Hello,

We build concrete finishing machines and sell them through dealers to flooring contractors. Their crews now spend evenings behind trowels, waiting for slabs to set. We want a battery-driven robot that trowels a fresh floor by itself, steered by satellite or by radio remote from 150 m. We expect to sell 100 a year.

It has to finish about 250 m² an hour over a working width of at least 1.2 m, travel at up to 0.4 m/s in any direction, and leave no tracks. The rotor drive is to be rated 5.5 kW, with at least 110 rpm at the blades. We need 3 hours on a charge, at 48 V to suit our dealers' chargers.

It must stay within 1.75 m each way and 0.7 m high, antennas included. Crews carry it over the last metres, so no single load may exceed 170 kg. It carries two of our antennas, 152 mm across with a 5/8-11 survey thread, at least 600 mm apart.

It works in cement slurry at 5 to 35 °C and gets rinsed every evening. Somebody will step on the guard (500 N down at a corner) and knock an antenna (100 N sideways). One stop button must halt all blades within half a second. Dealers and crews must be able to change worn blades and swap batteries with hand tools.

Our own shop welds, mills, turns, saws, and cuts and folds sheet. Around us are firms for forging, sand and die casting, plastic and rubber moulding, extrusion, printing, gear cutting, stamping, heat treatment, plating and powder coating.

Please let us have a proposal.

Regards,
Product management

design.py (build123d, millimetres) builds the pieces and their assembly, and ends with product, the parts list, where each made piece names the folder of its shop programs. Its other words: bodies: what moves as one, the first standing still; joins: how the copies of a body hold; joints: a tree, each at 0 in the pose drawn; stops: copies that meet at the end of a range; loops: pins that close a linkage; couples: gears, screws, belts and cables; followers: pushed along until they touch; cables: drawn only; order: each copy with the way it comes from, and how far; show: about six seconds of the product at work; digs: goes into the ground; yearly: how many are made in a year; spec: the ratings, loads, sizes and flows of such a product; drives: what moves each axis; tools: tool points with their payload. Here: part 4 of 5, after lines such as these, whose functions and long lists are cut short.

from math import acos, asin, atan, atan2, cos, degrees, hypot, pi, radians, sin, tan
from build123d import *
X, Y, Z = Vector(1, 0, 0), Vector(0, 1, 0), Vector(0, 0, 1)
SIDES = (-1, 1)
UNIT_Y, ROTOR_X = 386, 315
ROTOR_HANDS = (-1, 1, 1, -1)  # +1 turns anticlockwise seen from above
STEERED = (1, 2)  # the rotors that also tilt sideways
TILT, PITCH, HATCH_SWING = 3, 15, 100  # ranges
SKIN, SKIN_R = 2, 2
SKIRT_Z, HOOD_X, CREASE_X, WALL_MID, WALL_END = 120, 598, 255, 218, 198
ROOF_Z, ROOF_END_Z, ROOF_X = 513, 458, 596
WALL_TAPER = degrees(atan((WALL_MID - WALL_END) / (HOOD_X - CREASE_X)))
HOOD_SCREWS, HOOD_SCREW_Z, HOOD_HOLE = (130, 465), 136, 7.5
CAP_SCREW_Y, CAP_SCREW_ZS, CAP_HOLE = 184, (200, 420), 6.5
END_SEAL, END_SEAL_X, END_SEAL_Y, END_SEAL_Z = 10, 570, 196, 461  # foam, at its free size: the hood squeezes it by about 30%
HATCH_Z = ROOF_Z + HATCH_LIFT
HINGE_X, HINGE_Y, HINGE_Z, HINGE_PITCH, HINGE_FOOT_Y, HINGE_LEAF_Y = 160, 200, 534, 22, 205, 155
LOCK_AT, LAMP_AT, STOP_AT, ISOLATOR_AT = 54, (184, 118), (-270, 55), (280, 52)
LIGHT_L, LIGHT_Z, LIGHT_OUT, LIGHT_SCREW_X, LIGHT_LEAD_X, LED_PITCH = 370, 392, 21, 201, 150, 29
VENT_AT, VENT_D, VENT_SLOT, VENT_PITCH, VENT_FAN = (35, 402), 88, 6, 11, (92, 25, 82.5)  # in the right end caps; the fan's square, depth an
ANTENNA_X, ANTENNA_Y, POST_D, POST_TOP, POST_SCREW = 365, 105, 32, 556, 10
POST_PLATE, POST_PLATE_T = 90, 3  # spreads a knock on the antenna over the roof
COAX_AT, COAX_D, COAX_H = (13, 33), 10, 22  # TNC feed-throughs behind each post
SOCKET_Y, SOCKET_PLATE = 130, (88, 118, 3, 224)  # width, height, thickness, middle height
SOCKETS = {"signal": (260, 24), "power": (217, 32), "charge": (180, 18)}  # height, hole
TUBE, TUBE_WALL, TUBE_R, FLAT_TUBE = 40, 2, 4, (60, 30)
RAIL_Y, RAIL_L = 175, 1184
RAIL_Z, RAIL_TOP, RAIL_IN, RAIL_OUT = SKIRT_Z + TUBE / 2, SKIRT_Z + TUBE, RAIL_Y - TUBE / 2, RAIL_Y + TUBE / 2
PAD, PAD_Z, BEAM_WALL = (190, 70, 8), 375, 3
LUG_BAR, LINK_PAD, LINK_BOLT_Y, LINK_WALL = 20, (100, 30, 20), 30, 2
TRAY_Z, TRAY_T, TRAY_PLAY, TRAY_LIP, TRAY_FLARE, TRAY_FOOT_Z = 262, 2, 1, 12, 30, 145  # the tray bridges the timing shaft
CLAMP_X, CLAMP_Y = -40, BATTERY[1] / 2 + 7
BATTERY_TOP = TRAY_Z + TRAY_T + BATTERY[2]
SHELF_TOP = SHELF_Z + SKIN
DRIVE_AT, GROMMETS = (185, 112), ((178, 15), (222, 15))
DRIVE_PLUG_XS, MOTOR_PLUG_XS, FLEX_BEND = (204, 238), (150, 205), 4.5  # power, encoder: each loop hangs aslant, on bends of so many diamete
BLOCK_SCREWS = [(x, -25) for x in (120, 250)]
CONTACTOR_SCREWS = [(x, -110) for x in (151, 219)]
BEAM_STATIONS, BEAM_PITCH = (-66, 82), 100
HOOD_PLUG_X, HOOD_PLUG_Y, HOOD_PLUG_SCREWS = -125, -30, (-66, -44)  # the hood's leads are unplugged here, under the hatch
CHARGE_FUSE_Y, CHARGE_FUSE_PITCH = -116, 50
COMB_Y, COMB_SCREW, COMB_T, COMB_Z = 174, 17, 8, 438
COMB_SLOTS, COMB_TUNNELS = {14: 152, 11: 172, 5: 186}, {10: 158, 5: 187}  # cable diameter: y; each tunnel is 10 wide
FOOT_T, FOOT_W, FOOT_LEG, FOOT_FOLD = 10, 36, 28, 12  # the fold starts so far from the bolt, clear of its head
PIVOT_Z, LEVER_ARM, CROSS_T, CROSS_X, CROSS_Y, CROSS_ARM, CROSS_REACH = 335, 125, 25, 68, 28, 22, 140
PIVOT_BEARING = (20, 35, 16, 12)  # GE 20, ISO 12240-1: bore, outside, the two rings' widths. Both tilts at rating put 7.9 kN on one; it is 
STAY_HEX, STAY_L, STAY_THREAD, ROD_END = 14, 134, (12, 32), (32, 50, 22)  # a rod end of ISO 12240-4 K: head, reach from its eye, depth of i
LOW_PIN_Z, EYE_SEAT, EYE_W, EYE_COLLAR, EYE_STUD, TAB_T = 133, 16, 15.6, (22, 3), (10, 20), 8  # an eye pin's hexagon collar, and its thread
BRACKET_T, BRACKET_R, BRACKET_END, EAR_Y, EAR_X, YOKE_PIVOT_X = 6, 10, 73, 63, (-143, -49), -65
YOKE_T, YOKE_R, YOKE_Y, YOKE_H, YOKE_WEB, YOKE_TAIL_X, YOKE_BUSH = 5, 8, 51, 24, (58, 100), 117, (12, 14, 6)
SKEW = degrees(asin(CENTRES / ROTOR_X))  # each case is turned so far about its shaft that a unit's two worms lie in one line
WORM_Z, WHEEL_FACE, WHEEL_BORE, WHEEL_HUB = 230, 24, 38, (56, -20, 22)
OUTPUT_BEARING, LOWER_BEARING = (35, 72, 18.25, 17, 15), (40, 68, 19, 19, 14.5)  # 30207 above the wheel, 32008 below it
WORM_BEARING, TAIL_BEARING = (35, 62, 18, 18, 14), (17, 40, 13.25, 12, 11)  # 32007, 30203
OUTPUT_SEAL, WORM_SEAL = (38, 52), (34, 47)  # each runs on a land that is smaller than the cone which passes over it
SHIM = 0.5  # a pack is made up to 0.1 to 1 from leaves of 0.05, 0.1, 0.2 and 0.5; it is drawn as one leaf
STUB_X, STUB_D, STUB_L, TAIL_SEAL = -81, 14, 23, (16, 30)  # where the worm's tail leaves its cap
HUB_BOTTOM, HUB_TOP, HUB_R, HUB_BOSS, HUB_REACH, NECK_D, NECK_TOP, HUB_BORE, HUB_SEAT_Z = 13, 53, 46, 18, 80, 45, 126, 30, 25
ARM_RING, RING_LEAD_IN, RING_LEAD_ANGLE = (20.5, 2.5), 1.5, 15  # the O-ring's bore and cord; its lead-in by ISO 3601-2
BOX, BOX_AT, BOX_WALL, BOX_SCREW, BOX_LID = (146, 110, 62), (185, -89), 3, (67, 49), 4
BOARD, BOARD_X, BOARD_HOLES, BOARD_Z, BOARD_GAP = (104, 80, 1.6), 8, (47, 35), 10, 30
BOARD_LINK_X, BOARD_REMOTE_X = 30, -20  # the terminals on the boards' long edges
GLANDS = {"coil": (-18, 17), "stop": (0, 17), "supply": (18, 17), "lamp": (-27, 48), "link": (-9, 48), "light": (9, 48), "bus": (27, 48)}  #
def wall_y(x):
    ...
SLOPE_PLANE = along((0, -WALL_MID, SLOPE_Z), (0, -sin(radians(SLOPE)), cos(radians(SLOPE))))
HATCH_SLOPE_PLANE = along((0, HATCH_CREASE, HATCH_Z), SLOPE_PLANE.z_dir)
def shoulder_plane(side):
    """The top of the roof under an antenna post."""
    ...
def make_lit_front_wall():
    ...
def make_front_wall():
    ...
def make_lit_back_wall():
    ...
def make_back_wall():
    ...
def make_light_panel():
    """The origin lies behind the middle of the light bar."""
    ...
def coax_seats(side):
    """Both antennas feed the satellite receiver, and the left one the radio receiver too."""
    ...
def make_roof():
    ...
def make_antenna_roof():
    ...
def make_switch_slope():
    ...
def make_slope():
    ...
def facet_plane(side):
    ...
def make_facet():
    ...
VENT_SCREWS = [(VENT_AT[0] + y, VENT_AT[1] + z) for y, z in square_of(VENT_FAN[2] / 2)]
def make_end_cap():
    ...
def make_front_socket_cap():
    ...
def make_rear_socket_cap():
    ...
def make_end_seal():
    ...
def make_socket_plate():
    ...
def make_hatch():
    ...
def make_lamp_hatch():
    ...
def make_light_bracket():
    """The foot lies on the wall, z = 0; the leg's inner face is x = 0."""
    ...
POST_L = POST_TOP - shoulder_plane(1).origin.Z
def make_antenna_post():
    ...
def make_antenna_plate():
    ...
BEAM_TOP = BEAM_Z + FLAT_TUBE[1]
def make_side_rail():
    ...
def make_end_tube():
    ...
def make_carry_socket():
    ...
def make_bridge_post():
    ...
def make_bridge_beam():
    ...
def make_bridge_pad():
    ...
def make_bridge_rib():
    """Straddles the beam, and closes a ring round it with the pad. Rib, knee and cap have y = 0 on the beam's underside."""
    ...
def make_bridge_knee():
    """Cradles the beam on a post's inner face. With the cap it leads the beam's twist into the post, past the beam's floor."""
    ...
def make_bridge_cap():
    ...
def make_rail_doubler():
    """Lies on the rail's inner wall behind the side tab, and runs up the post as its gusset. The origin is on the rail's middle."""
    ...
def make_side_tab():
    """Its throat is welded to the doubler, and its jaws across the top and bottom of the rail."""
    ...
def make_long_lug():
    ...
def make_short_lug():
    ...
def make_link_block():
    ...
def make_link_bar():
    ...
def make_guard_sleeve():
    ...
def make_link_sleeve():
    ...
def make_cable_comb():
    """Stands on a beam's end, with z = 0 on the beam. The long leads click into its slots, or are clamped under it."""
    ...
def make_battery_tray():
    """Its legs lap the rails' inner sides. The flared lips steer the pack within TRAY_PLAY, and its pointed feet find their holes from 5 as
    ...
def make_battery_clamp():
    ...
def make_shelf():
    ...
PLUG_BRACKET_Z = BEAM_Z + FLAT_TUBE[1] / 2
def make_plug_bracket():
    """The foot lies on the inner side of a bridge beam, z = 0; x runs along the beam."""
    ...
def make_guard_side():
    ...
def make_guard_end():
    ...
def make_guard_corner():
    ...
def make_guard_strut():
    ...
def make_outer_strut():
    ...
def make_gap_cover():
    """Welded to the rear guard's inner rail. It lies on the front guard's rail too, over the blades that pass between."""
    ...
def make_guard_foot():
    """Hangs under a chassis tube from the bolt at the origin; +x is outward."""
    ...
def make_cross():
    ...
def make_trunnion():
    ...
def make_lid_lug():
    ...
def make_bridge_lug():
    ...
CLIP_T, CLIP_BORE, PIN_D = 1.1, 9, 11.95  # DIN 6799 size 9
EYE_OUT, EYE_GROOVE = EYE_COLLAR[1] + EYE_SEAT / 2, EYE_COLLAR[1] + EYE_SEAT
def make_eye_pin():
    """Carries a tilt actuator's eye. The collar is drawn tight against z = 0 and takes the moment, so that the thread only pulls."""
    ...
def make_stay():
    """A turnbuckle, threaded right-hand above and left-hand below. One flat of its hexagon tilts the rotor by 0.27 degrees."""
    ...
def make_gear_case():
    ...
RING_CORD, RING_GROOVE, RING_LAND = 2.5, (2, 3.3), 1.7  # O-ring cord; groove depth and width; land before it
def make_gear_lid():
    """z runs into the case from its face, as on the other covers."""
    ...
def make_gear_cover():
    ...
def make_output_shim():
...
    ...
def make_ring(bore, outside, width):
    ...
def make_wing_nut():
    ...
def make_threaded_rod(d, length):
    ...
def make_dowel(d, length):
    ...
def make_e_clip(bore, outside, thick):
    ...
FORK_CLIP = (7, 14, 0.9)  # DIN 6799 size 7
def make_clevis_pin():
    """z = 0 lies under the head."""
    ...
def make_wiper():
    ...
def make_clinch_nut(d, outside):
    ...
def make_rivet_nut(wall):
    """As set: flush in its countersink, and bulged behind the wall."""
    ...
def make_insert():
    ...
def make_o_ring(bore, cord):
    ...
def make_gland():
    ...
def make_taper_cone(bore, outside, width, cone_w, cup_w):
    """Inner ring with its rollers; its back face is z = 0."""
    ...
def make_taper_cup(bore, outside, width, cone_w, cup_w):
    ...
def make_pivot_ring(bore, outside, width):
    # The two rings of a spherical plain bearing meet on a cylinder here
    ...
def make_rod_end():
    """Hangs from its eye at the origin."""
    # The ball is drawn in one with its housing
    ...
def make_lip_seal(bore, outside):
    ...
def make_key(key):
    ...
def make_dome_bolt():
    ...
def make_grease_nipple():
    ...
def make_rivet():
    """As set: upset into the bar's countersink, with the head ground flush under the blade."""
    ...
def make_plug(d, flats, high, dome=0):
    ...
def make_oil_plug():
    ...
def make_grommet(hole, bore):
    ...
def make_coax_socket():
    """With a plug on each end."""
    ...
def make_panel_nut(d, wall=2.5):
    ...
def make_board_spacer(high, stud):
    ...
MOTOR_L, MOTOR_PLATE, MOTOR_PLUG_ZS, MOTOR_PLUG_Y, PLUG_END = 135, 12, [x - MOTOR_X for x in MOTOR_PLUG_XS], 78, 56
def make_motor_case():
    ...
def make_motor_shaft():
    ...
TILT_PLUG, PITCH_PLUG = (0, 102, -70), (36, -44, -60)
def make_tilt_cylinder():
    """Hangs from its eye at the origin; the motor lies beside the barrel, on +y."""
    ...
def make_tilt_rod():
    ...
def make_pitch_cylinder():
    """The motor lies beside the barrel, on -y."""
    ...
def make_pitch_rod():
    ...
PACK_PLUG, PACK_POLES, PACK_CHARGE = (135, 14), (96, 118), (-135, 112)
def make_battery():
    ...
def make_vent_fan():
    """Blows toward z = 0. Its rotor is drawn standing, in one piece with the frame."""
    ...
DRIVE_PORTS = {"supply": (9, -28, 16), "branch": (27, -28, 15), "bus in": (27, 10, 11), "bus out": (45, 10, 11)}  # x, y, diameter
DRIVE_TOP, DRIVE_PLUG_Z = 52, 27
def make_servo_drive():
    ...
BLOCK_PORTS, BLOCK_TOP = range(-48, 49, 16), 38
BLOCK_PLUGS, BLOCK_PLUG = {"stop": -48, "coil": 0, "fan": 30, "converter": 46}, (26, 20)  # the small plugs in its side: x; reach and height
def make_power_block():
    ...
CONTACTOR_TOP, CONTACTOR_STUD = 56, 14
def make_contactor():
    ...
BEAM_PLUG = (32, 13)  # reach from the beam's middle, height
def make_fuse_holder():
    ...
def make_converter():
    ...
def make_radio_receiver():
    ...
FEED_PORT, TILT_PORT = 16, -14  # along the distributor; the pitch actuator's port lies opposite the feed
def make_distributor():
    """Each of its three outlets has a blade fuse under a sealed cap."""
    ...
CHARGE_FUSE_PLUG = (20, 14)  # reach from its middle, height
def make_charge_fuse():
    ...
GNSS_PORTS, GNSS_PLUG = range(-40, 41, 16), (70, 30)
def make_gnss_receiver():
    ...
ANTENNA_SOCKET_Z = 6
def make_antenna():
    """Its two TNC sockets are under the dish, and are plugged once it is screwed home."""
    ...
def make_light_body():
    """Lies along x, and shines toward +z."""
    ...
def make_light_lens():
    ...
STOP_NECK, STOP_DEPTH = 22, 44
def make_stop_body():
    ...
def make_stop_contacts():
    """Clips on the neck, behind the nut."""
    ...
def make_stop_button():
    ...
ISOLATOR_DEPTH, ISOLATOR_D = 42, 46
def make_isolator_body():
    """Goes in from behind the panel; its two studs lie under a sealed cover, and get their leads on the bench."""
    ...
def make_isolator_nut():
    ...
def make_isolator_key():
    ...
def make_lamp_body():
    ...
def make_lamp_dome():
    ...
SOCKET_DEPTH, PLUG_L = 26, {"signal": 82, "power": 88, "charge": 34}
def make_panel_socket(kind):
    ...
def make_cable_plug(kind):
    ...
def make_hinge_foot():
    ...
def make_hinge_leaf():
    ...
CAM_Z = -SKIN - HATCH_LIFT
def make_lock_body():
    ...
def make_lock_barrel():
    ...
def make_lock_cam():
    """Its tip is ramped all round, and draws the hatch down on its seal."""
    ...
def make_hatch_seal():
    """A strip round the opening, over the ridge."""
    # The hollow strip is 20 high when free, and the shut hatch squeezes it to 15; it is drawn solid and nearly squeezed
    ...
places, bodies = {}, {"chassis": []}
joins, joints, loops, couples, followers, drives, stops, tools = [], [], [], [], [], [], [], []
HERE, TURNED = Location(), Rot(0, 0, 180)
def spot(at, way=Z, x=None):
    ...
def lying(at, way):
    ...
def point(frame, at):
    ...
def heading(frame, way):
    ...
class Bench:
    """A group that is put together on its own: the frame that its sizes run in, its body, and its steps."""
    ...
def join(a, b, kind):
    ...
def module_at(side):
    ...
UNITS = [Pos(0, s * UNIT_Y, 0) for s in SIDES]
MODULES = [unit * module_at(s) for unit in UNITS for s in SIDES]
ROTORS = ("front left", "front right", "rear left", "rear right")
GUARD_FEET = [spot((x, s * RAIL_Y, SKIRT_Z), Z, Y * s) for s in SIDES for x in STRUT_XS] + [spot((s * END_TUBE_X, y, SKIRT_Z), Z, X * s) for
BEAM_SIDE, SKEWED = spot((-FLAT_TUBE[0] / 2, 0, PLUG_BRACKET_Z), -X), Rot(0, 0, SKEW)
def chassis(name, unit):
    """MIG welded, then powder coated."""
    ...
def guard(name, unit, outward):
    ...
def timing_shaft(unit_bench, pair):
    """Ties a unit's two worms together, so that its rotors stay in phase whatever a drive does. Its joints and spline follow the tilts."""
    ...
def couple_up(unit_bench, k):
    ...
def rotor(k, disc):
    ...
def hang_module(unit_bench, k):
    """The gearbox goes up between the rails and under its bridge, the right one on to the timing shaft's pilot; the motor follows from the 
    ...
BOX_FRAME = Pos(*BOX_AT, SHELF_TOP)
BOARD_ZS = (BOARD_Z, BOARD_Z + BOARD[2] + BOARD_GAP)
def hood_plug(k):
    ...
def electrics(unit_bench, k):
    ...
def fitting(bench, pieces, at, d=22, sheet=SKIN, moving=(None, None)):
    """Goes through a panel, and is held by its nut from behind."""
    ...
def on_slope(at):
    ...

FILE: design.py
def hood(name, unit, front):
    """TIG welded and powder coated; then the fittings go on."""
    bench, turn = Bench(f"{name} hood", unit), HERE if front else TURNED
    top = bench.put("Roof" if front else "Antenna roof")
    back = bench.put("Back wall" if front else "Lit back wall", TURNED, way=-Z, to=(top, "weld"))
    face = bench.put("Lit front wall" if front else "Front wall", way=-Z, to=(top, "weld"))
    slope = bench.put("Switch slope" if front else "Slope", SLOPE_PLANE.location, to=(top, face, "weld"))
    for s in SIDES:
        bench.put("Facet", facet_plane(s).location, way=Y, to=(top, face, slope, "weld"))
    wall_face = turn * spot((0, SKIN - WALL_MID, LIGHT_Z), -Y)
    bench.put("Light panel", wall_face * Pos(0, 0, -SKIN), way=-Z, to=(face if front else back, "weld"))
    for wall_copy, i in ((face, -1), (back, 1)):
        bench.put("Clinch nut M5", *[spot((s * (HOOD_X - SKIN), i * CAP_SCREW_Y, z), X * -s) for s in SIDES for z in CAP_SCREW_ZS], travel=10, to=(wall_copy, "press"))
    seal = bench.put("Hatch seal", to=(top, slope, "glue"))

    door, cam = Bench(f"{name} hatch", unit, f"{name} hatch"), f"{name} lock"
    lid = door.put("Lamp hatch" if front else "Hatch")
    hinges = [door.unit(("Hinge foot", "Hinge leaf"), Pos(s * HINGE_X, 0, 0), moving=("chassis", None)) for s in SIDES]
    hinge_screws = lambda y, z: [spot((s * HINGE_X + i * HINGE_PITCH / 2, y, z), -Z) for s in SIDES for i in SIDES]
    door.put("Button screw M4x6", *hinge_screws(HINGE_LEAF_Y, HATCH_Z), travel=20)
    if front:
        fitting(door, ("Lamp", "Lamp dome"), Pos(*LAMP_AT, HATCH_Z + SKIN))
    lock = HATCH_SLOPE_PLANE.location * Pos(0, -LOCK_AT, SKIN)
    pair = fitting(door, ("Lock body", "Lock barrel"), lock, 19, moving=(None, cam))
    bench.take(door, Z, 60)
    bench.put("Button screw M4x8", *hinge_screws(HINGE_FOOT_Y, ROOF_Z), travel=20)
    bench.put("Lock cam", lock, way=-Z, body=cam)
    bench.put("Button screw M4x6", lock * spot(Z * (CAM_Z - 3), -Z), body=cam)
    Bench(cam, unit * lock).joint(cam, "hinge", door.body, cam, (0, 0, -8), Z, [0, 90], holds_by=pair)
    bench.joint(f"{name} hatch", "hinge", "chassis", door.body, (0, HINGE_Y, HINGE_Z), -X, [0, HATCH_SWING], after={cam: 90}, holds_by=hinges[0])
    stops.extend([{"joint": f"{name} hatch", "at": 0, "between": [lid, seal]}, {"joint": f"{name} hatch", "at": HATCH_SWING, "between": hinges[0][::-1]}])

    bench.put("Cable gland", wall_face * spot((LIGHT_LEAD_X, 0, -SKIN), -Z))
    bench.put("Gland nut", wall_face * Pos(LIGHT_LEAD_X, 0, 0))
    light = Bench(f"{name} light", unit * wall_face)
    join(*light.unit(("Light bar", "Light lens"), Pos(0, 0, LIGHT_OUT)), "glue")
    for end in (HERE, TURNED):
        light.put("Light bracket", end * Pos(LIGHT_L / 2, 0, 0), way=X)
        light.put("Button screw M5x8", end * spot((LIGHT_L / 2 + SKIN, 0, LIGHT_OUT), X))
    bench.take(light, Y * (-1 if front else 1), 60)
    bench.put("Button screw M5x12", *[wall_face * Pos(s * LIGHT_SCREW_X, 0, SKIN) for s in SIDES])
    bench.put("Lock nut M5", *[wall_face * spot((s * LIGHT_SCREW_X, 0, -SKIN), -Z) for s in SIDES], travel=20)
    if front:
        head, _ = fitting(bench, ("Stop switch", "Stop button"), on_slope(STOP_AT))
        bench.put("Stop contacts", on_slope(STOP_AT), way=-Z, travel=20, to=(head, "clamp"))
        bench.put("Isolator", on_slope(ISOLATOR_AT), way=-Z, travel=40)
        bench.put("Isolator nut", on_slope(ISOLATOR_AT), travel=40)
        bench.put("Isolator key", on_slope(ISOLATOR_AT), turn={"at": point(unit * on_slope(ISOLATOR_AT), (0, 0, 0)), "axis": heading(unit * on_slope(ISOLATOR_AT), Z), "angle": 90})
    for s in () if front else SIDES:
        foot, under = Pos(shoulder_plane(s).origin), spot(Z * -(SKIN + POST_PLATE_T), -Z)
        bench.put("Antenna post", foot * (HERE if s > 0 else TURNED))
        bench.put("Antenna plate", shoulder_plane(s).location * Pos(under.position), way=-Z, travel=30)
        bench.put("Button screw M5x16", *[shoulder_plane(s).location * under * Pos(0, i * POST_SCREW, 0) for i in SIDES], travel=30)
        bench.put("Coax socket", *coax_seats(s), travel=30)
        bench.put("Panel nut M10", *[seat * under for seat in coax_seats(s)], travel=30)
        bench.put("Antenna", foot * Pos(0, 0, POST_L))
    return bench


def socket_at(inward, kind):
    return spot((-HOOD_X - SKIN - SOCKET_PLATE[2], inward * SOCKET_Y, SOCKETS[kind][0]), -X)


def cap(name, unit, side, inward):
    bench, turn = Bench(f"{name} {'right' if side > 0 else 'left'} cap", unit), HERE if side > 0 else TURNED
    tray = bench.put("End cap" if side > 0 else f"{name.capitalize()} socket cap", turn)
    bench.put("End seal", turn * spot((END_SEAL_X, 0, 0), X), way=-Z, travel=20, to=(tray, "glue"))
    if side < 0:
        bench.put("Socket plate", spot((-HOOD_X - SKIN, inward * SOCKET_Y, SOCKET_PLATE[3]), -X, -Y))
        for kind, (_, d) in SOCKETS.items():
            fitting(bench, (f"{kind.capitalize()} socket", f"{kind.capitalize()} plug"), socket_at(inward, kind), d, SKIN + SOCKET_PLATE[2])
    else:
        bench.put("Vent fan", spot((HOOD_X, *VENT_AT), -X))
        bench.put("Button screw M4x35", *[spot((HOOD_X + SKIN, *p), X) for p in VENT_SCREWS])
        bench.put("Lock nut M4", *[spot((HOOD_X - VENT_FAN[1], *p), -X) for p in VENT_SCREWS], travel=20)
    return bench


def twin_unit(u):
    name, unit = ("front", "rear")[u], UNITS[u]
    bench, pair = Bench(f"{name} unit", unit), (2 * u, 2 * u + 1)
    bench.take(chassis(name, unit), Z, 100)
    discs = []
    for k in pair:
        discs.append(hang_module(bench, k))
        if k == pair[0]:
            timing_shaft(bench, pair)
        couple_up(bench, k)
    bench.take(guard(name, unit, SIDES[u]), -Z, 150)
    bench.put("Bolt M8x65", *[foot * spot((0, 0, -FOOT_T), -Z) for foot in GUARD_FEET], travel=80)
    for foot in GUARD_FEET:
        bench.put("Lock nut M8", foot * Pos(0, 0, TUBE), path=[[0, 0, 30], [250 * v for v in heading(foot, X)]])
    rods = [Pos(CLAMP_X, s * CLAMP_Y, 0) for s in SIDES]
    bench.put("Clamp rod", *[at * Pos(0, 0, TRAY_Z + CLAMP_ROD - 8) for at in rods])
    bench.put("Nut M6", *[at * spot(Z * TRAY_Z, -Z) for at in rods], travel=140)
    bench.put("Nut M6", *[at * Pos(0, 0, TRAY_Z + TRAY_T) for at in rods], travel=260)
    for k, disc in zip(pair, discs):
        spider = rotor(k, disc)
        bench.take(spider, -Z, 130)
        end = Bench(spider.name, spider.frame, spider.body)
        end.put("Hub washer", spot(Z * HUB_SEAT_Z, -Z), travel=30)
        end.put("Spring washer M10", spot(Z * (HUB_SEAT_Z - HUB_WASHER[2]), -Z), travel=30)
        end.put("Bolt M10x25", spot(Z * (HUB_SEAT_Z - HUB_WASHER[2] - 2), -Z))
        bench.steps += end.steps
        electrics(bench, k)
    bench.put("Battery", Pos(0, 0, TRAY_Z + TRAY_T), travel=300)
    bench.put("Battery clamp", Pos(CLAMP_X, 0, BATTERY_TOP))
    bench.put("Spring washer M6", *[at * Pos(0, 0, BATTERY_TOP + SKIN) for at in rods])
    bench.put("Wing nut", *[at * Pos(0, 0, BATTERY_TOP + SKIN + 1.6) for at in rods])
    bench.take(hood(name, unit, u == 0), Z, 400)
    for x, lean in zip(HOOD_SCREWS, (0, radians(WALL_TAPER))):
        seats = [spot((s * x, i * (wall_y(x) - SKIN / cos(lean)), HOOD_SCREW_Z), (s * sin(lean), i * cos(lean), 0)) for s in SIDES for i in SIDES]
        bench.put("Button screw M6x10", *[at * Pos(0, 0, SKIN) for at in seats], travel=30)
    for s in SIDES:
        bench.take(cap(name, unit, s, -SIDES[u]), X * s, 60)
        bench.put("Button screw M5x8", *[spot((s * (HOOD_X + SKIN), i * CAP_SCREW_Y, z), X * s) for i in SIDES for z in CAP_SCREW_ZS], travel=30)
    return bench


CLAMP_ROD, LINK_X = 230, RAIL_L / 2 + LINK_PAD[2] + TUBE / 2
robot = Bench("robot", HERE)
for u in range(2):
    robot.take(twin_unit(u), Z, 700)
for s in SIDES:
    link = Bench(f"{'right' if s > 0 else 'left'} link", HERE)
    link_bar = link.put("Link bar", lying((s * LINK_X, 0, RAIL_Z), Y * -s))
    link_bolts = [spot((s * (LINK_X + TUBE / 2), u * UNIT_Y + i * LINK_BOLT_Y, RAIL_Z), X * s) for u in SIDES for i in SIDES]
    link.put("Link sleeve", *[at * Pos(0, 0, -TUBE / 2) for at in link_bolts], to=(link_bar, "weld"))
    robot.take(link, X * s, 120)
    robot.put("Washer M12", *link_bolts, travel=20)
    robot.put("Bolt M12x60", *[at * Pos(0, 0, 2.5) for at in link_bolts], travel=80)


#
# 48 V: each pack (120 A, 250 A for 5 s) feeds its own unit alone; the two are never in parallel, and no pack's plus leaves its hood.
#   Pack > 100 A fuse > (front unit: hood plug > key isolator > hood plug) > power block > contactor (200 A) > the block's switched bar, all in 25 mm2.
#   A unit takes 75 A at rated load (2 x 30 for rotors, 3 x 4 for tilts, 2 x 1 for pitch, 1 for the rest), and 200 A for a second at peak.
#   Switched bar > 50 A fuse > each servo drive (two cores of 10 mm2, two for safe torque off; 39 A rated with its branch, 103 A peak).
#   Each drive > its rotor motor (three phases; 30 A rated, 90 A peak) and that motor's encoder. Switched bar > 1 A fuse > vent fan.
#   Each drive's branch port > two cores of 6 mm2, which that 50 A fuse protects, and CAN > the distributor on its bridge, with a fuse for each outlet:
#   7.5 A > 1 mm2 > main tilt actuator, and the same for the side tilt actuator (4 A, 6 A peak); 3 A > 0.75 mm2 > pitch actuator (1 A).
#   The actuators carry their own drivers and position sensors; the tilt actuators' brakes close when the 48 V drops.
# 12 V: front block, ahead of the contactor > 5 A fuse in the block > 2 x 0.75 mm2 > converter (10 A) > stop board J1 > J4 > control board J1.
#   With the key out there is no 12 V, so both contactors are open and both link cables are dead.
# Stop: the button's two channels > front hood plug > stop board J2, and the radio receiver's two stop contacts > rear block > thick link > front block > J5.
#   Each channel lies in the coil of one force-guided relay, with no chip and no delay between. K1 feeds both contactors' coils (0.7 A), K2 all drives' safe torque off.
#   Both reach the front block from J3, and the rear block through the thick link, which also carries the minus bond (10 A fuse at each end) and the rear mirror contact.
#   The relays' break contacts and both contactors' mirror contacts form one loop to the control board (J1.5), which allows no start while one of them has stuck.
#   The control board reads the button on J1.4, and drops both relays through J1.3 on a lost radio link or a drive's fault.
#   After any stop it leaves them out until the remote's sticks are at zero and a start is given. The slab's friction alone stops the rotors, still in phase; a wet slab may take too long.
#   Control board J3 > front light bar (1 A) and J4 > green lamp, both through the front hood plug; J5 > signal link > satellite receiver > rear light bar and radio receiver.
# CAN: control board J2 > front drives; J5 > signal link > satellite receiver > radio receiver and rear drives. The gyro is on the control board.
# Each antenna has a coaxial lead to the satellite receiver, and the left one a second to the radio receiver: jumper > feed-through > rear hood plug > receiver.
# Charging (20 A): each pack > a short lead of 10 mm2 > 25 A fuse on the left bridge > 4 mm2 > the touch-proof charging socket of its unit.
# The three hood plugs lie under the hatches, and are undone before a hood is lifted.

cables = []
SHEATH, LIVE, BUS = "black rubber", "#c0282e rubber", "#5a3a8a rubber"


def lead(d, finish, *route, bend=3.5):
    """Runs through corners, each rounded to bend x d. A frame or a body's name in the route holds for the corners after it."""
    frame, body, corners = HERE, "chassis", []
    for item in route:
        if isinstance(item, Location):
            frame = item
        elif isinstance(item, str):
            body = item
        else:
            corners.append((body, Vector(point(frame, item))))
    ways = [(b - a).normalized() for (_, a), (_, b) in zip(corners, corners[1:])]
    through = [(*corners[0], ways[0])]
    for (body, at), before, after in zip(corners[1:], ways, ways[1:]):
        back = bend * d * tan(acos(min(before.dot(after), 1)) / 2)
        through += [(body, at - before * back, before), (body, at + after * back, after)]
    through.append((*corners[-1], ways[-1]))
    kept = [p for p, following in zip(through, [*through[1:], None]) if not following or (following[1] - p[1]).dot(p[2]) > 1]
    cables.append({"d": d, "finish": finish, "through": [[body, [round(v, 2) for v in at], [round(v, 4) for v in way]] for body, at, way in kept]})


def drive_port(name, z=SHELF_TOP + DRIVE_TOP):
    return DRIVE_AT[0] + DRIVE_PORTS[name][0], DRIVE_AT[1] + DRIVE_PORTS[name][1], z


def block_port(i, z=SHELF_TOP + BLOCK_TOP):
    return (BLOCK_SCREWS[0][0] + BLOCK_SCREWS[1][0]) / 2 + BLOCK_PORTS[i], BLOCK_SCREWS[0][1], z


def beam_port(station, y, x):
    return x, BEAM_STATIONS[station] + y, BEAM_TOP + BEAM_PLUG[1]


def gland(name, x=BOX_AT[0] + BOARD_X - BOARD[0] / 2, z=None):
    """On the line of a gland, which leads straight to its terminal at the board's edge."""
    return x, BOX_AT[1] + GLANDS[name][0], z or SHELF_TOP + GLANDS[name][1]


def gnss_port(i, x=BOX_AT[0] - GNSS_PLUG[0], z=SHELF_TOP + GNSS_PLUG[1]):
    return x, BOX_AT[1] + GNSS_PORTS[i], z


def under_slope(at, depth, x=0):
    return tuple(point(on_slope(at), (x, 0, -depth)))


def block_plug(name, y=BLOCK_SCREWS[0][1] - BLOCK_PLUG[0], z=SHELF_TOP + BLOCK_PLUG[1]):
    return block_port(3)[0] + BLOCK_PLUGS[name], y, z


def hood_socket(k, x=0, z=0, back=0):
    """Behind a hood plug's socket, in its module's sizes."""
    return HOOD_PLUG_X + x, point(hood_plug(k), (0, 0, -SOCKET_DEPTH - back))[1], PLUG_BRACKET_Z + z


def hood_tail(k, x=0, z=0, out=0):
    """Beyond a hood plug's tail, in its unit's sizes."""
    at = point(module_at(SIDES[k % 2]) * hood_plug(k), (0, 0, PLUG_L["power"] + out))
    return at[0] + x, at[1], at[2] + z


def module_leads(k):
    name, frame, reach = ROTORS[k], MODULES[k], BEAM_PLUG[0]
    box, high, low = f"{name} gearbox", SHELF_TOP + DRIVE_PLUG_Z, WORM_Z + MOTOR_PLUG_Y
    for x, motor_x, (_, y), d, finish in zip(DRIVE_PLUG_XS, MOTOR_PLUG_XS, GROMMETS, (9, 6), ("#e87820 rubber", "#3a8a4a rubber")):
        plug = point(SKEWED, (motor_x, PLUG_END, low))
        ahead = (plug[0] + (plug[1] - y) * tan(radians(SKEW)), y, low)
        lead(d, finish, frame, (x, PLUG_END, high), (x, y, high), box, ahead, plug, bend=FLEX_BEND)
    lead(9, SHEATH, frame, drive_port("branch"), drive_port("branch", 452), (190, 36, 452), (-85, 36, 452), (-85, -50, 430), beam_port(0, FEED_PORT, -reach))
    x, y, z = YOKE_TAIL_X + PITCH_PLUG[0], PITCH_PLUG[1], PITCH_PIN_Z + PITCH_PLUG[2]
    lead(5, SHEATH, frame, beam_port(0, FEED_PORT, reach), beam_port(0, FEED_PORT, 56), (56, -50, 366), (96, -74, 330), f"{name} pitch cylinder", (185, -74, 330), (185, y, z), (x, y, z))
    x, y, z = -LEVER_ARM, -EAR_Y - EYE_OUT - TILT_PLUG[1], PIVOT_Z + TILT_PLUG[2]
    lead(6, SHEATH, frame, beam_port(0, TILT_PORT, -reach), beam_port(0, TILT_PORT, -75), (-85, -150, 390), f"{name} tilt cylinder", (x, y - 24, 340), (x, y - 24, z), (x, y, z))
    if k in STEERED:
        x = CROSS_X + EYE_OUT + TILT_PLUG[1]
        lead(6, SHEATH, frame, beam_port(0, TILT_PORT, reach), beam_port(0, TILT_PORT, 56), (56, -80, 366), (100, -94, 326), f"{name} side tilt cylinder", (x + 24, -94, 326), (x + 24, -LEVER_ARM, z), (x, -LEVER_ARM, z))


SOCKET_BACK = HOOD_X + SKIN + SOCKET_PLATE[2] - SOCKET_DEPTH - ROTOR_X
SIGNAL_Z, POWER_Z, CHARGE_Z = (z for z, _ in SOCKETS.values())
CHARGE_Y = -145  # between the rail's doubler and the stay
LINK_Y, SUPPLY_Y, BUS_Y = COMB_SLOTS.values()
(MINUS_Y, MINUS_Z), (THIN_Y, THIN_Z) = ((y, BEAM_TOP + d / 2) for d, y in COMB_TUNNELS.items())
POLE_Z, OVER_BEAM, LIGHT_BACK = BATTERY_TOP + PACK_PLUG[1], BEAM_TOP + BEAM_PLUG[1], SKIN - WALL_MID - LIGHT_OUT + 12


def unit_leads(u):
    """What both units have. The long runs lie in the combs at the bridges' ends, clear of the pack's way out."""
    unit, left, right, reach = UNITS[u], MODULES[2 * u], MODULES[2 * u + 1], BEAM_PLUG[0]
    (plus, minus), (x, y) = PACK_POLES, (block_port(3)[0], CONTACTOR_SCREWS[0][1])
    lead(10, LIVE, unit, (PACK_PLUG[0], plus, POLE_Z), (165, plus, POLE_Z), (235, BEAM_STATIONS[1] + 14, OVER_BEAM), right, beam_port(1, 14, -reach))
    lead(10, SHEATH, unit, (PACK_PLUG[0], minus, POLE_Z), (165, minus, POLE_Z), right, (-105, 128, MINUS_Z), (-60, MINUS_Y, MINUS_Z), (50, MINUS_Y, MINUS_Z), (120, MINUS_Y, 422), (block_port(6)[0], MINUS_Y, 422), block_port(6, 422), block_port(6))
    for s, port in zip(SIDES, (1, 5)):
        lead(10, LIVE, right, block_port(port), block_port(port, 442), (x + s * CONTACTOR_STUD, y, 442), (x + s * CONTACTOR_STUD, y, SHELF_TOP + CONTACTOR_TOP))
    lead(5, SHEATH, right, block_plug("coil"), block_plug("coil", y + 34))
    lead(3, SHEATH, right, block_plug("fan"), block_plug("fan", -68), block_plug("fan", -68, VENT_AT[1]), (270, -68, VENT_AT[1]), (270, VENT_AT[0] - VENT_FAN[0] / 2, VENT_AT[1]))
    lead(11, SHEATH, right, block_port(4), block_port(4, 440), drive_port("supply", 440), drive_port("supply"))
    lead(11, SHEATH, right, block_port(3), block_port(3, COMB_Z), (block_port(3)[0], SUPPLY_Y, COMB_Z), left, (drive_port("supply")[0], -SUPPLY_Y, COMB_Z), drive_port("supply", COMB_Z), drive_port("supply"))
    lead(5, BUS, left, drive_port("bus out"), drive_port("bus out", COMB_Z), (drive_port("bus out")[0], -BUS_Y, COMB_Z), right, (drive_port("bus in")[0], BUS_Y, COMB_Z), drive_port("bus in", COMB_Z), drive_port("bus in"))
    plug, y = ("converter", "stop")[u], 2.5 - THIN_Y  # to the converter, or to the radio receiver's stop contacts
    lead(4, SHEATH, right, block_plug(plug), block_plug(plug, y), block_plug(plug, y, THIN_Z), unit, (-165, y, THIN_Z), left, beam_port(1, -14, -150), beam_port(1, -14, -reach))
    link = (right, block_port(2), block_port(2, COMB_Z), (block_port(2)[0], LINK_Y, COMB_Z), left, (62, -LINK_Y, COMB_Z))
    fuse = lambda z: (-FLAT_TUBE[0] / 2 - CHARGE_FUSE_PLUG[1], CHARGE_FUSE_Y, z)
    lead(11, SHEATH, unit, (*PACK_CHARGE, POLE_Z), left, fuse(POLE_Z), fuse(PLUG_BRACKET_Z + CHARGE_FUSE_PLUG[0]))
    charge = (left, fuse(PLUG_BRACKET_Z - CHARGE_FUSE_PLUG[0]), fuse(PIVOT_Z), (-50, CHARGE_Y, CHARGE_Z))
    if u == 0:
        lead(14, SHEATH, *link, (62, -LINK_Y, POWER_Z), (190, -SOCKET_Y, POWER_Z), (SOCKET_BACK, -SOCKET_Y, POWER_Z))
        lead(7, SHEATH, *charge, (150, CHARGE_Y, CHARGE_Z), (220, -SOCKET_Y, CHARGE_Z), (SOCKET_BACK, -SOCKET_Y, CHARGE_Z))
    else:
        lead(14, SHEATH, *link, (62, -174, 370), (62, -174, POWER_Z), (SOCKET_BACK + 7, -174, POWER_Z), (SOCKET_BACK + 7, SOCKET_Y - 15, POWER_Z))
        lead(7, SHEATH, *charge, (SOCKET_BACK + 6, CHARGE_Y, CHARGE_Z), (SOCKET_BACK + 6, SOCKET_Y - 8, CHARGE_Z))


def front_leads():
    unit, left, right, reach = UNITS[0], MODULES[0], MODULES[1], BEAM_PLUG[0]
    lead(10, LIVE, right, beam_port(1, -14, -reach), beam_port(1, -14, HOOD_PLUG_X - 6), hood_socket(1, -6, back=24), hood_socket(1, -6))
    lead(10, LIVE, right, hood_socket(1, 6), hood_socket(1, 6, back=44), (-50, 28, 428), (60, 20, 428), block_port(0, 428), block_port(0))
    for s in SIDES:
        lead(10, LIVE, unit, hood_tail(1, 5.5 * s), hood_tail(1, 5.5 * s, out=42 - 6 * s), (ISOLATOR_AT[0] - ISOLATOR_D / 2 + 1, 6 * s - 159, COMB_Z - 3 * s))
    lead(5, SHEATH, left, beam_port(1, 20, -reach), beam_port(1, 20, -58), (-58, 70, 440), gland("supply", -58, 440), gland("supply", -58), gland("supply"))
    y, low = THIN_Y + 2.3, gland("coil")[2]
    lead(5, SHEATH, left, gland("coil"), gland("coil", -102), (-102, y, low), unit, (-100, -y, THIN_Z), right, block_plug("stop", -y, THIN_Z), block_plug("stop", -y), block_plug("stop"))
    lead(5, BUS, left, gland("bus"), gland("bus", 70), gland("bus", 70, 442), (70, drive_port("bus in")[1], 442), drive_port("bus in", 420), drive_port("bus in"))
    lead(6, BUS, left, gland("link"), gland("link", 68), gland("link", 68, 440), (44, -128, 440), (44, -150, 400), (44, -178, SIGNAL_Z), (140, -178, SIGNAL_Z), (215, -SOCKET_Y, SIGNAL_Z), (SOCKET_BACK, -SOCKET_Y, SIGNAL_Z))
    lead(5, SHEATH, left, gland("stop"), gland("stop", -60), hood_socket(0, 0, -6, 35), hood_socket(0, 0, -6))
    lead(5, SHEATH, left, gland("light"), gland("light", 70), gland("light", 70, 452), gland("light", HOOD_PLUG_X - 5, 452), hood_socket(0, -5, 4, 26), hood_socket(0, -5, 4))
    lead(4, SHEATH, left, gland("lamp"), gland("lamp", 74), gland("lamp", 74, 460), hood_socket(0, 5, 62, 42), hood_socket(0, 5, 4, 42), hood_socket(0, 5, 4))
    lead(5, SHEATH, unit, hood_tail(0, -5, -3), hood_tail(0, -5, -3, 78), under_slope(STOP_AT, 70), under_slope(STOP_AT, STOP_DEPTH))
    lead(5, SHEATH, unit, hood_tail(0, 5, -3), hood_tail(0, 5, -3, 102), (LIGHT_LEAD_X, -162, LIGHT_Z), (LIGHT_LEAD_X, LIGHT_BACK, LIGHT_Z))
    lead(4, SHEATH, unit, hood_tail(0, 0, 5), hood_tail(0, 0, 5, 20), (-225, -70, 494), (-225, 160, 494), (-120, 160, 494), (20, 160, 456), "front hatch", (140, 150, 497), (*LAMP_AT, 497), (*LAMP_AT, HATCH_Z + SKIN - 20))
    low, high = ((BOARD_X + BOARD_LINK_X, z + 5) for z in BOARD_ZS)
    lead(2.5, LIVE, left * BOX_FRAME, *[(x, BOARD[1] / 2 + out, z) for (x, z), out in ((low, 0), (low, 9), (high, 9), (high, 0))])
    (y, z), x, edge = GLANDS["coil"], BOARD_X + BOARD_REMOTE_X, -BOARD[1] / 2  # the radio receiver's four cores leave that cable behind its gland
    lead(2.5, SHEATH, left * BOX_FRAME, (8 - BOX[0] / 2, y - 4, z), (-52, y - 4, z), (-52, edge - 9, z), (x, edge - 9, z), (x, edge, z))
    x = ISOLATOR_AT[0]
    lead(2, SHEATH, unit, under_slope(ISOLATOR_AT, -42, 22), under_slope(ISOLATOR_AT, -42, 34), (x + 20, -222, 455), (x + 14, -222, 385), (x - 4, -222, 362), (x - 22, -222, 385), (x - 6, -222, 452), under_slope((x, ISOLATOR_AT[1] - 28), -5))


def rear_leads():
    unit, left, right, reach = UNITS[1], MODULES[2], MODULES[3], BEAM_PLUG[0]
    up = lambda i, x, z: (gnss_port(i), gnss_port(i, x), gnss_port(i, x, z))
    lead(10, LIVE, right, beam_port(1, -14, reach), beam_port(1, -14, block_port(0)[0]), block_port(0, OVER_BEAM), block_port(0))
    lead(6, BUS, left, gnss_port(0), gnss_port(0, 88), (88, -176, gnss_port(0)[2]), (88, -176, SIGNAL_Z), (SOCKET_BACK + 6, -176, SIGNAL_Z), (SOCKET_BACK + 6, SOCKET_Y - 11, SIGNAL_Z))
    lead(5, BUS, left, *up(4, 74, OVER_BEAM), beam_port(1, -14, 74), beam_port(1, -14, reach))
    lead(5, BUS, left, *up(5, 94, 440), (94, drive_port("bus in")[1], 440), drive_port("bus in", 420), drive_port("bus in"))
    for port, d, x, z, back in ((1, 2.8, 6, 6, 14), (2, 2.8, 0, 6, 24), (3, 5, -7, -3, 36)):
        lead(d, SHEATH, left, *up(port, 90, 462), hood_socket(2, x, 64, back), hood_socket(2, x, z, back), hood_socket(2, x, z))
    lead(2.8, SHEATH, left, beam_port(1, -30, -reach), beam_port(1, -30, HOOD_PLUG_X + 6), hood_socket(2, 6, -4, 30), hood_socket(2, 6, -4))
    lead(5, SHEATH, unit, hood_tail(2, 0, -6), hood_tail(2, 0, -6, 32), (-LIGHT_LEAD_X, 150, LIGHT_Z), (-LIGHT_LEAD_X, -LIGHT_BACK, LIGHT_Z))
    for s in SIDES:
        for seat, i in zip(coax_seats(s), SIDES[s > 0:]):
            aside = 6 if s > 0 else 3 * i - 3
            below, end, top, above = (point(seat, (0, 0, z)) for z in (-COAX_H - 18 + 4 * i, -COAX_H, COAX_H, COAX_H + 12))
            over = [hood_tail(2, aside, below[2] - PLUG_BRACKET_Z, 16)] if s < 0 else [hood_tail(2, aside, 72, 16), (-150, 172, 505), (CREASE_X, 172, 505), (CREASE_X + 60, 150, 464)]
            lead(2.8, SHEATH, unit, hood_tail(2, aside, 4), hood_tail(2, aside, 4, 16), *over, below, end)
            lead(5, SHEATH, unit, top, above, *[(s * ANTENNA_X + i * COAX_AT[0], ANTENNA_Y + COAX_AT[1], POST_TOP + ANTENNA_SOCKET_Z - drop) for drop in (10, 0)])


def link_cables():
    for kind, d, out, low in (("signal", 11, 46, 135), ("power", 16, 66, 100)):
        x, y, z = -HOOD_X - SKIN - SOCKET_PLATE[2] - PLUG_L[kind], UNIT_Y - SOCKET_Y, SOCKETS[kind][0]
        half = [(x, y, z), (x - out, y, z), (x - out + 20, y - 130, low)]
        lead(d, SHEATH, *[(a, -b, c) for a, b, c in half], *half[::-1])


for k in range(4):
    module_leads(k)
for u in range(2):
    unit_leads(u)
front_leads()
rear_leads()
link_cables()


def copies(piece, part):
    return [at * part for at in places[piece]]


if __name__ == "__main__":
    assembly = Compound(children=[
        *copies("Lit front wall", make_lit_front_wall()),  # Lit front wall
        *copies("Front wall", make_front_wall()),  # Front wall
        *copies("Lit back wall", make_lit_back_wall()),  # Lit back wall
        *copies("Back wall", make_back_wall()),  # Back wall
        *copies("Roof", make_roof()),  # Roof
        *copies("Antenna roof", make_antenna_roof()),  # Antenna roof
        *copies("Switch slope", make_switch_slope()),  # Switch slope
        *copies("Slope", make_slope()),  # Slope
        *copies("Facet", make_facet()),  # Facet
        *copies("Light panel", make_light_panel()),  # Light panel
        *copies("End cap", make_end_cap()),  # End cap
        *copies("Front socket cap", make_front_socket_cap()),  # Front socket cap
        *copies("Rear socket cap", make_rear_socket_cap()),  # Rear socket cap
        *copies("Hatch", make_hatch()),  # Hatch
        *copies("Lamp hatch", make_lamp_hatch()),  # Lamp hatch
        *copies("Socket plate", make_socket_plate()),  # Socket plate
        *copies("Light bracket", make_light_bracket()),  # Light bracket
        *copies("Shelf", make_shelf()),  # Shelf
        *copies("Plug bracket", make_plug_bracket()),  # Plug bracket
        *copies("Antenna plate", make_antenna_plate()),  # Antenna plate
        *copies("End seal", make_end_seal()),  # End seal
        *copies("Box gasket", make_box_gasket()),  # Box gasket
        *copies("Antenna post", make_antenna_post()),  # Antenna post
        *copies("Side rail", make_side_rail()),  # Side rail
        *copies("End tube", make_end_tube()),  # End tube
        *copies("Carry socket", make_carry_socket()),  # Carry socket
        *copies("Bridge post", make_bridge_post()),  # Bridge post
        *copies("Bridge beam", make_bridge_beam()),  # Bridge beam
        *copies("Side tab", make_side_tab()),  # Side tab
        *copies("Long lug", make_long_lug()),  # Long lug
        *copies("Short lug", make_short_lug()),  # Short lug

        *copies("Link block", make_link_block()),  # Link block
        *copies("Battery tray", make_battery_tray()),  # Battery tray
        *copies("Link bar", make_link_bar()),  # Link bar
        *copies("Guard side", make_guard_side()),  # Guard side
        *copies("Guard end", make_guard_end()),  # Guard end
        *copies("Guard corner", make_guard_corner()),  # Guard corner
        *copies("Guard strut", make_guard_strut()),  # Guard strut
        *copies("Outer strut", make_outer_strut()),  # Outer strut
        *copies("Bridge pad", make_bridge_pad()),  # Bridge pad
        *copies("Bridge rib", make_bridge_rib()),  # Bridge rib
        *copies("Bridge knee", make_bridge_knee()),  # Bridge knee
        *copies("Bridge cap", make_bridge_cap()),  # Bridge cap
        *copies("Rail doubler", make_rail_doubler()),  # Rail doubler
        *copies("Guard foot", make_guard_foot()),  # Guard foot
        *copies("Gap cover", make_gap_cover()),  # Gap cover
        *copies("Guard sleeve", make_guard_sleeve()),  # Guard sleeve
        *copies("Link sleeve", make_link_sleeve()),  # Link sleeve
        *copies("Battery clamp", make_battery_clamp()),  # Battery clamp
        *copies("Stay", make_stay()),  # Stay
        *copies("Cross", make_cross()),  # Cross
        *copies("Lift lever", make_lift_lever()),  # Lift lever
        *copies("Hub washer", make_hub_washer()),  # Hub washer
        *copies("Backing bar", make_backing_bar()),  # Backing bar
        *copies("Gearbox bracket", make_gearbox_bracket()),  # Gearbox bracket
        *copies("Pitch fork", make_pitch_fork()),  # Pitch fork
        *copies("Yoke", make_yoke()),  # Yoke
        *copies("Yoke pin", make_yoke_pin()),  # Yoke pin
        *copies("Tail pin", make_tail_pin()),  # Tail pin
        *copies("Eye pin", make_eye_pin()),  # Eye pin
        *copies("Fan hub", make_fan_hub()),  # Fan hub
        *copies("Trowel arm", make_trowel_arm()),  # Trowel arm
        *copies("Trunnion", make_trunnion()),  # Trunnion
        *copies("Lid lug", make_lid_lug()),  # Lid lug
        *copies("Bridge lug", make_bridge_lug()),  # Bridge lug
        *copies("Gear lid", make_gear_lid()),  # Gear lid
        *copies("Gear cover", make_gear_cover()),  # Gear cover
        *copies("Worm cap", make_worm_cap()),  # Worm cap
        *copies("Motor flange", make_motor_flange()),  # Motor flange
        *copies("Thrust collar", make_thrust_collar()),  # Thrust collar
        *copies("Gear case", make_gear_case()),  # Gear case
        *copies("Output shaft", make_output_shaft()),  # Output shaft
        *copies("Output shim", make_output_shim()),  # Output shim
        *copies("Worm", make_worm()),  # Worm
        *copies("Worm wheel", make_worm_wheel()),  # Worm wheel
        *copies("Arm bush", make_arm_bush()),  # Arm bush
        *copies("Plate bush", make_plate_bush()),  # Plate bush
        *copies("Spider hub", make_spider_hub()),  # Spider hub
        *copies("Pressure plate", make_pressure_plate()),  # Pressure plate
        *copies("Blade", make_blade()),  # Blade
        *copies("Control box", make_control_box()),  # Control box
        *copies("Box lid", make_box_lid()),  # Box lid
        *copies("Cable comb", make_cable_comb()),  # Cable comb
        *copies("Stop board", make_stop_board()),  # Stop board
        *copies("Control board", make_control_board()),  # Control board
        *copies("Cap screw M3x6", make_cap_screw(3, 6)),  # Cap screw M3x6
        *copies("Cap screw M3x10", make_cap_screw(3, 10)),  # Cap screw M3x10
        *copies("Cap screw M4x10", make_cap_screw(4, 10)),  # Cap screw M4x10
        *copies("Cap screw M5x12", make_cap_screw(5, 12)),  # Cap screw M5x12
        *copies("Cap screw M6x12", make_cap_screw(6, 12)),  # Cap screw M6x12
        *copies("Cap screw M6x20", make_cap_screw(6, 20)),  # Cap screw M6x20
        *copies("Cap screw M6x30", make_cap_screw(6, 30)),  # Cap screw M6x30
        *copies("Cap screw M8x25", make_cap_screw(8, 25)),  # Cap screw M8x25
        *copies("Cap screw M8x30", make_cap_screw(8, 30)),  # Cap screw M8x30
        *copies("Button screw M4x6", make_button_screw(4, 6)),  # Button screw M4x6
        *copies("Button screw M4x8", make_button_screw(4, 8)),  # Button screw M4x8
        *copies("Button screw M4x35", make_button_screw(4, 35)),  # Button screw M4x35
        *copies("Button screw M5x8", make_button_screw(5, 8)),  # Button screw M5x8
        *copies("Button screw M5x12", make_button_screw(5, 12)),  # Button screw M5x12
        *copies("Button screw M5x16", make_button_screw(5, 16)),  # Button screw M5x16
        *copies("Button screw M6x10", make_button_screw(6, 10)),  # Button screw M6x10
        *copies("Button screw M8x12", make_button_screw(8, 12)),  # Button screw M8x12
        *copies("Bolt M8x35", make_hex_bolt(8, 35)),  # Bolt M8x35
        *copies("Bolt M8x65", make_hex_bolt(8, 65)),  # Bolt M8x65
        *copies("Bolt M10x25", make_hex_bolt(10, 25)),  # Bolt M10x25
        *copies("Bolt M12x60", make_hex_bolt(12, 60)),  # Bolt M12x60
        *copies("Lock nut M4", make_nut(4, nylon=1.8)),  # Lock nut M4
        *copies("Lock nut M5", make_nut(5, nylon=1.5)),  # Lock nut M5
        *copies("Nut M6", make_nut(6)),  # Nut M6
        *copies("Set screw M6x10", make_set_screw(6, 10)),  # Set screw M6x10
        *copies("Thin nut M8", make_nut(8, 4)),  # Thin nut M8
        *copies("Thin nut M12", make_nut(12, 6)),  # Thin nut M12
        *copies("Left-hand nut M12", make_nut(12, 6)),  # Left-hand nut M12
        *copies("Lock nut M8", make_nut(8, nylon=2.4)),  # Lock nut M8
        *copies("Washer M12", make_ring(13, 24, 2.5)),  # Washer M12
        *copies("Wing nut", make_wing_nut()),  # Wing nut
        *copies("Clamp rod", make_threaded_rod(6, CLAMP_ROD)),  # Clamp rod
        *copies("Drive pin", make_dowel(8, 40)),  # Drive pin
        *copies("Guide pin", make_dowel(8, 60)),  # Guide pin
        *copies("E-clip", make_e_clip(CLIP_BORE, 18.5, CLIP_T)),  # E-clip
        *copies("Small E-clip", make_e_clip(*FORK_CLIP)),  # Small E-clip
        *copies("Clinch nut M4", make_clinch_nut(4, 7.9)),  # Clinch nut M4
        *copies("Clinch nut M5", make_clinch_nut(5, 8.7)),  # Clinch nut M5
        *copies("Insert M3", make_insert()),  # Insert M3
        *copies("Cable gland", make_gland()),  # Cable gland
        *copies("Cover O-ring", make_o_ring(122, RING_CORD)),  # Cover O-ring
        *copies("Cap O-ring", make_o_ring(36, RING_CORD)),  # Cap O-ring
        *copies("Flange O-ring", make_o_ring(58, RING_CORD)),  # Flange O-ring
        *copies("Arm O-ring", make_o_ring(*ARM_RING)),  # Arm O-ring
        *copies("Output cone", make_taper_cone(*OUTPUT_BEARING)),  # Output cone
        *copies("Output cup", make_taper_cup(*OUTPUT_BEARING)),  # Output cup
        *copies("Lower cone", make_taper_cone(*LOWER_BEARING)),  # Lower cone
        *copies("Lower cup", make_taper_cup(*LOWER_BEARING)),  # Lower cup
        *copies("Worm cone", make_taper_cone(*WORM_BEARING)),  # Worm cone
        *copies("Worm cup", make_taper_cup(*WORM_BEARING)),  # Worm cup
        *copies("Tail cone", make_taper_cone(*TAIL_BEARING)),  # Tail cone
        *copies("Tail cup", make_taper_cup(*TAIL_BEARING)),  # Tail cup
        *copies("Thrust inner ring", make_ring(55, 67, 18)),  # Thrust inner ring
        *copies("Thrust outer ring", make_ring(67.1, 90, 18)),  # Thrust outer ring
        *copies("Trunnion inner ring", make_pivot_ring(PIVOT_BEARING[0], 27, PIVOT_BEARING[2])),  # Trunnion inner ring
        *copies("Trunnion outer ring", make_pivot_ring(27.1, PIVOT_BEARING[1], PIVOT_BEARING[3])),  # Trunnion outer ring
        *copies("Rod end", make_rod_end()),  # Rod end
        *copies("Left-hand rod end", make_rod_end()),  # Left-hand rod end
        *copies("Gland nut", make_panel_nut(12, 1.5)),  # Gland nut
        *copies("Rivet nut", make_rivet_nut(TUBE_WALL)),  # Rivet nut
        *copies("Beam rivet nut", make_rivet_nut(BEAM_WALL)),  # Beam rivet nut
        *copies("Spring washer M10", make_ring(10.2, 18.1, 2)),  # Spring washer M10
        *copies("Output seal", make_lip_seal(*OUTPUT_SEAL)),  # Output seal
        *copies("Worm seal", make_lip_seal(*WORM_SEAL)),  # Worm seal
        *copies("Tail seal", make_lip_seal(*TAIL_SEAL)),  # Tail seal
        *copies("Plate wiper", make_wiper()),  # Plate wiper
        *copies("Hub key", make_key(HUB_KEY)),  # Hub key
        *copies("Wheel key", make_key(WHEEL_KEY)),  # Wheel key
        *copies("Stub key", make_key(STUB_KEY)),  # Stub key
        *copies("Wide washer M5", make_ring(5.5, 18, 2)),  # Wide washer M5
        *copies("Clevis pin", make_clevis_pin()),  # Clevis pin
        *copies("Yoke bush", make_ring(YOKE_BUSH[0], YOKE_BUSH[1] + 0.04, YOKE_BUSH[2])),  # Yoke bush
        *copies("Tail spacer", make_ring(12.2, 16, YOKE_Y - EYE_SEAT / 2)),  # Tail spacer
        *copies("Adjusting bolt", make_dome_bolt()),  # Adjusting bolt
        *copies("Spring washer M8", make_ring(8.2, 14.8, 1.6)),  # Spring washer M8
        *copies("Grease nipple", make_grease_nipple()),  # Grease nipple
        *copies("Blade rivet", make_rivet()),  # Blade rivet
        *copies("Breather", make_plug(10, 14, 5, 8)),  # Breather
        *copies("Flange nut M10", make_flange_nut()),  # Flange nut M10
        *copies("Spring washer M6", make_ring(6.2, 11.8, 1.6)),  # Spring washer M6
        *copies("Worm shim", make_ring(50, 61.8, SHIM)),  # Worm shim
        *copies("Oil plug", make_oil_plug()),  # Oil plug
        *copies("Sight glass", make_plug(16, 21, 6, 1)),  # Sight glass
        *copies("Collar pin", make_dowel(10, 24)),  # Collar pin
        *copies("Coax socket", make_coax_socket()),  # Coax socket
        *copies("Shelf grommet", make_grommet(36, 30)),  # Shelf grommet
        *copies("Panel nut M10", make_panel_nut(COAX_D)),  # Panel nut M10
        *copies("Panel nut M18", make_panel_nut(18)),  # Panel nut M18
        *copies("Panel nut M19", make_panel_nut(19)),  # Panel nut M19
        *copies("Panel nut M22", make_panel_nut(22)),  # Panel nut M22
        *copies("Panel nut M24", make_panel_nut(24)),  # Panel nut M24
        *copies("Panel nut M32", make_panel_nut(32)),  # Panel nut M32
        *copies("Board spacer", make_board_spacer(BOARD_GAP, 6)),  # Board spacer
        *copies("Motor case", make_motor_case()),  # Motor case
        *copies("Motor shaft", make_motor_shaft()),  # Motor shaft
        *copies("Cardan flange", make_cardan_flange()),  # Cardan flange
        *copies("Cardan cross", make_cardan_cross()),  # Cardan cross
        *copies("Cardan tube", make_cardan_tube()),  # Cardan tube
        *copies("Cardan spline", make_cardan_spline()),  # Cardan spline
        *copies("Right-hand impeller", make_impeller(1)),  # Right-hand impeller
        *copies("Left-hand impeller", make_impeller(-1)),  # Left-hand impeller
        *copies("Vent fan", make_vent_fan()),  # Vent fan
        *copies("Tilt cylinder", make_tilt_cylinder()),  # Tilt cylinder
        *copies("Tilt rod", make_tilt_rod()),  # Tilt rod
        *copies("Pitch cylinder", make_pitch_cylinder()),  # Pitch cylinder
        *copies("Pitch rod", make_pitch_rod()),  # Pitch rod
        *copies("Battery", make_battery()),  # Battery
        *copies("Servo drive", make_servo_drive()),  # Servo drive
        *copies("Power block", make_power_block()),  # Power block
        *copies("Contactor", make_contactor()),  # Contactor
        *copies("Fuse holder", make_fuse_holder()),  # Fuse holder
        *copies("Charge fuse", make_charge_fuse()),  # Charge fuse
        *copies("Converter", make_converter()),  # Converter
        *copies("Radio receiver", make_radio_receiver()),  # Radio receiver
        *copies("Distributor", make_distributor()),  # Distributor
        *copies("GNSS receiver", make_gnss_receiver()),  # GNSS receiver
        *copies("Antenna", make_antenna()),  # Antenna
        *copies("Light bar", make_light_body()),  # Light bar
        *copies("Light lens", make_light_lens()),  # Light lens
        *copies("Stop switch", make_stop_body()),  # Stop switch
        *copies("Stop contacts", make_stop_contacts()),  # Stop contacts
        *copies("Stop button", make_stop_button()),  # Stop button
        *copies("Isolator", make_isolator_body()),  # Isolator
        *copies("Isolator nut", make_isolator_nut()),  # Isolator nut
        *copies("Isolator key", make_isolator_key()),  # Isolator key
        *copies("Lamp", make_lamp_body()),  # Lamp
        *copies("Lamp dome", make_lamp_dome()),  # Lamp dome
        *copies("Signal socket", make_panel_socket("signal")),  # Signal socket
        *copies("Signal plug", make_cable_plug("signal")),  # Signal plug
        *copies("Power socket", make_panel_socket("power")),  # Power socket
        *copies("Power plug", make_cable_plug("power")),  # Power plug
        *copies("Charge socket", make_panel_socket("charge")),  # Charge socket
        *copies("Charge plug", make_cable_plug("charge")),  # Charge plug
        *copies("Front hood socket", make_panel_socket("power")),  # Front hood socket
        *copies("Front hood plug", make_cable_plug("power")),  # Front hood plug
        *copies("Isolator socket", make_panel_socket("power")),  # Isolator socket
        *copies("Isolator plug", make_cable_plug("power")),  # Isolator plug
        *copies("Rear hood socket", make_panel_socket("power")),  # Rear hood socket
        *copies("Rear hood plug", make_cable_plug("power")),  # Rear hood plug
        *copies("Hinge foot", make_hinge_foot()),  # Hinge foot
        *copies("Hinge leaf", make_hinge_leaf()),  # Hinge leaf
        *copies("Lock body", make_lock_body()),  # Lock body
        *copies("Lock barrel", make_lock_barrel()),  # Lock barrel
        *copies("Lock cam", make_lock_cam()),  # Lock cam
        *copies("Hatch seal", make_hatch_seal()),  # Hatch seal
    ])


def made(material, finish, *names, **words):
    return {name: {"folder": name.lower().replace(" ", "_"), "material": material, "finish": finish, **words} for name in names}


def bought(name, finish, grams, **words):
    return {"bought": name, "finish": finish, "grams": grams, **words}


def thread(male, d, pitch, start, end):
    return {"male": male, "d": d, "pitch": pitch, "from": list(start), "to": list(end)}


SHEET, BAR_ALLOY, MILD, STRONG, ZINC = "aluminium 5052-H32", "aluminium 6061-T6", "mild steel S235", "structural steel S355", "zinc steel"
HOOD_GREY, CAP_GREY, FRAME_GREY, ORANGE, RED = "#d3d0cb paint", "#9a9ca2 paint", "#c2c1bf paint", "#ff7f1e paint", "#c0282e plastic"
MOTOR = "servo motor 48 V 1400 W 4.5 N m 3000 rpm, frame 130, short shaft, with multi-turn absolute encoder"
TILT_ACTUATOR = "ball screw servo actuator 48 V 200 W 2400 N, lead 5 through 4 to 1, stroke 24, with driver, brake, absolute encoder and spherical eyes"
PITCH_ACTUATOR = "self-locking linear actuator 48 V 40 W 1500 N, stroke 40, with driver, potentiometer, limit switches and spherical eyes"
WORM_SET = "matched worm reducer set, 70 centres, 22 to 1: hardened and ground worm to drawing, throated CuSn12Ni wheel"
CARDAN = "telescopic cardan shaft with sealed needle bearings, DIN 58 flanges, 150 N m, balanced for 4000 rpm, 387 long, slip 40"
IMPELLER = "pressed steel axial impeller 96 mm, six blades, bore 30, {} hand"
PIVOT = "sealed PTFE-lined spherical plain bearing GE20-2RS 20x35x16"
STAY_EYE = "sealed PTFE-lined rod end, bore 12, female M12 {}-hand, 20 kN"
STAY_EYE_THREAD = thread(False, STAY_THREAD[0], 1.75, (0, 0, -ROD_END[1]), (0, 0, ROD_END[2] - ROD_END[1]))
LIGHT, LAMP = "LED light bar 12 V 12 W, 370 long, IP67", "LED signal lamp 12 V 1 W, green, 22 mm"
STOP, ISOLATOR = "latching emergency stop switch 22 mm, 12 V 3 A", "sealed battery isolator switch 48 V 200 A, IP67, with key"
HINGE, LOCK = "torque hinge 2 N m, offset, with stop", "quarter-turn cam lock 19 mm, with detent"


def connector(name, label, d, grams):
    """A panel socket, and the plug or cap that is screwed on to it."""
    return {f"{name} socket": bought(label, "black plastic", grams[0], threads=[thread(True, d, 1, (0, 0, 0), (0, 0, -14)), thread(True, d, 1, (0, 0, 3), (0, 0, 16))]),
            f"{name} plug": bought(label, "black plastic", grams[1], threads=[thread(False, d, 1, (0, 0, 5), (0, 0, 16))])}


def at_work(turns, tilt=0, side=0, pitch=0):
    """Neighbouring rotors turn opposite ways. Loading the inner sides of one pair and the outer sides of the other drives the robot along y."""
    move = {}
    for k, name in enumerate(ROTORS):
        move |= {f"{name} spin": ROTOR_HANDS[k] * 360 * turns, f"{name} tilt": tilt * (1 if k < 2 else -1), f"{name} pitch": pitch}
        if k in STEERED:
            move[f"{name} side tilt"] = side * (1 if k % 2 else -1)
    return move


product = {
    "name": "Four-rotor concrete troweling robot",
    "yearly": 100,  # a site machine, built to order in small lots
    "pieces": {
        **made(SHEET, HOOD_GREY, "Lit front wall", "Front wall", "Lit back wall", "Back wall", "Roof", "Antenna roof", "Switch slope", "Slope", "Facet", "Light panel"),
        **made(SHEET, CAP_GREY, "End cap", "Front socket cap", "Rear socket cap"),
        **made(SHEET, ORANGE, "Hatch", "Lamp hatch"),
        **made(SHEET, "black paint", "Socket plate", "Light bracket"),
        **made(SHEET, "aluminium", "Shelf", "Plug bracket", "Antenna plate"),
        **made("foam", "black rubber", "End seal"),
        **made("rubber EPDM", "black rubber", "Box gasket"),
        **made(BAR_ALLOY, HOOD_GREY, "Antenna post"),
        **made(MILD, FRAME_GREY, "Side rail", "End tube", "Carry socket", "Bridge post", "Bridge beam", "Long lug", "Short lug", "Link block", "Battery tray", "Link bar", "Guard side", "Guard end", "Guard corner", "Guard strut", "Gap cover"),
        **made(STRONG, FRAME_GREY, "Bridge pad", "Bridge rib", "Bridge knee", "Bridge cap", "Rail doubler", "Side tab", "Outer strut", "Guard foot", "Guard sleeve", "Link sleeve"),
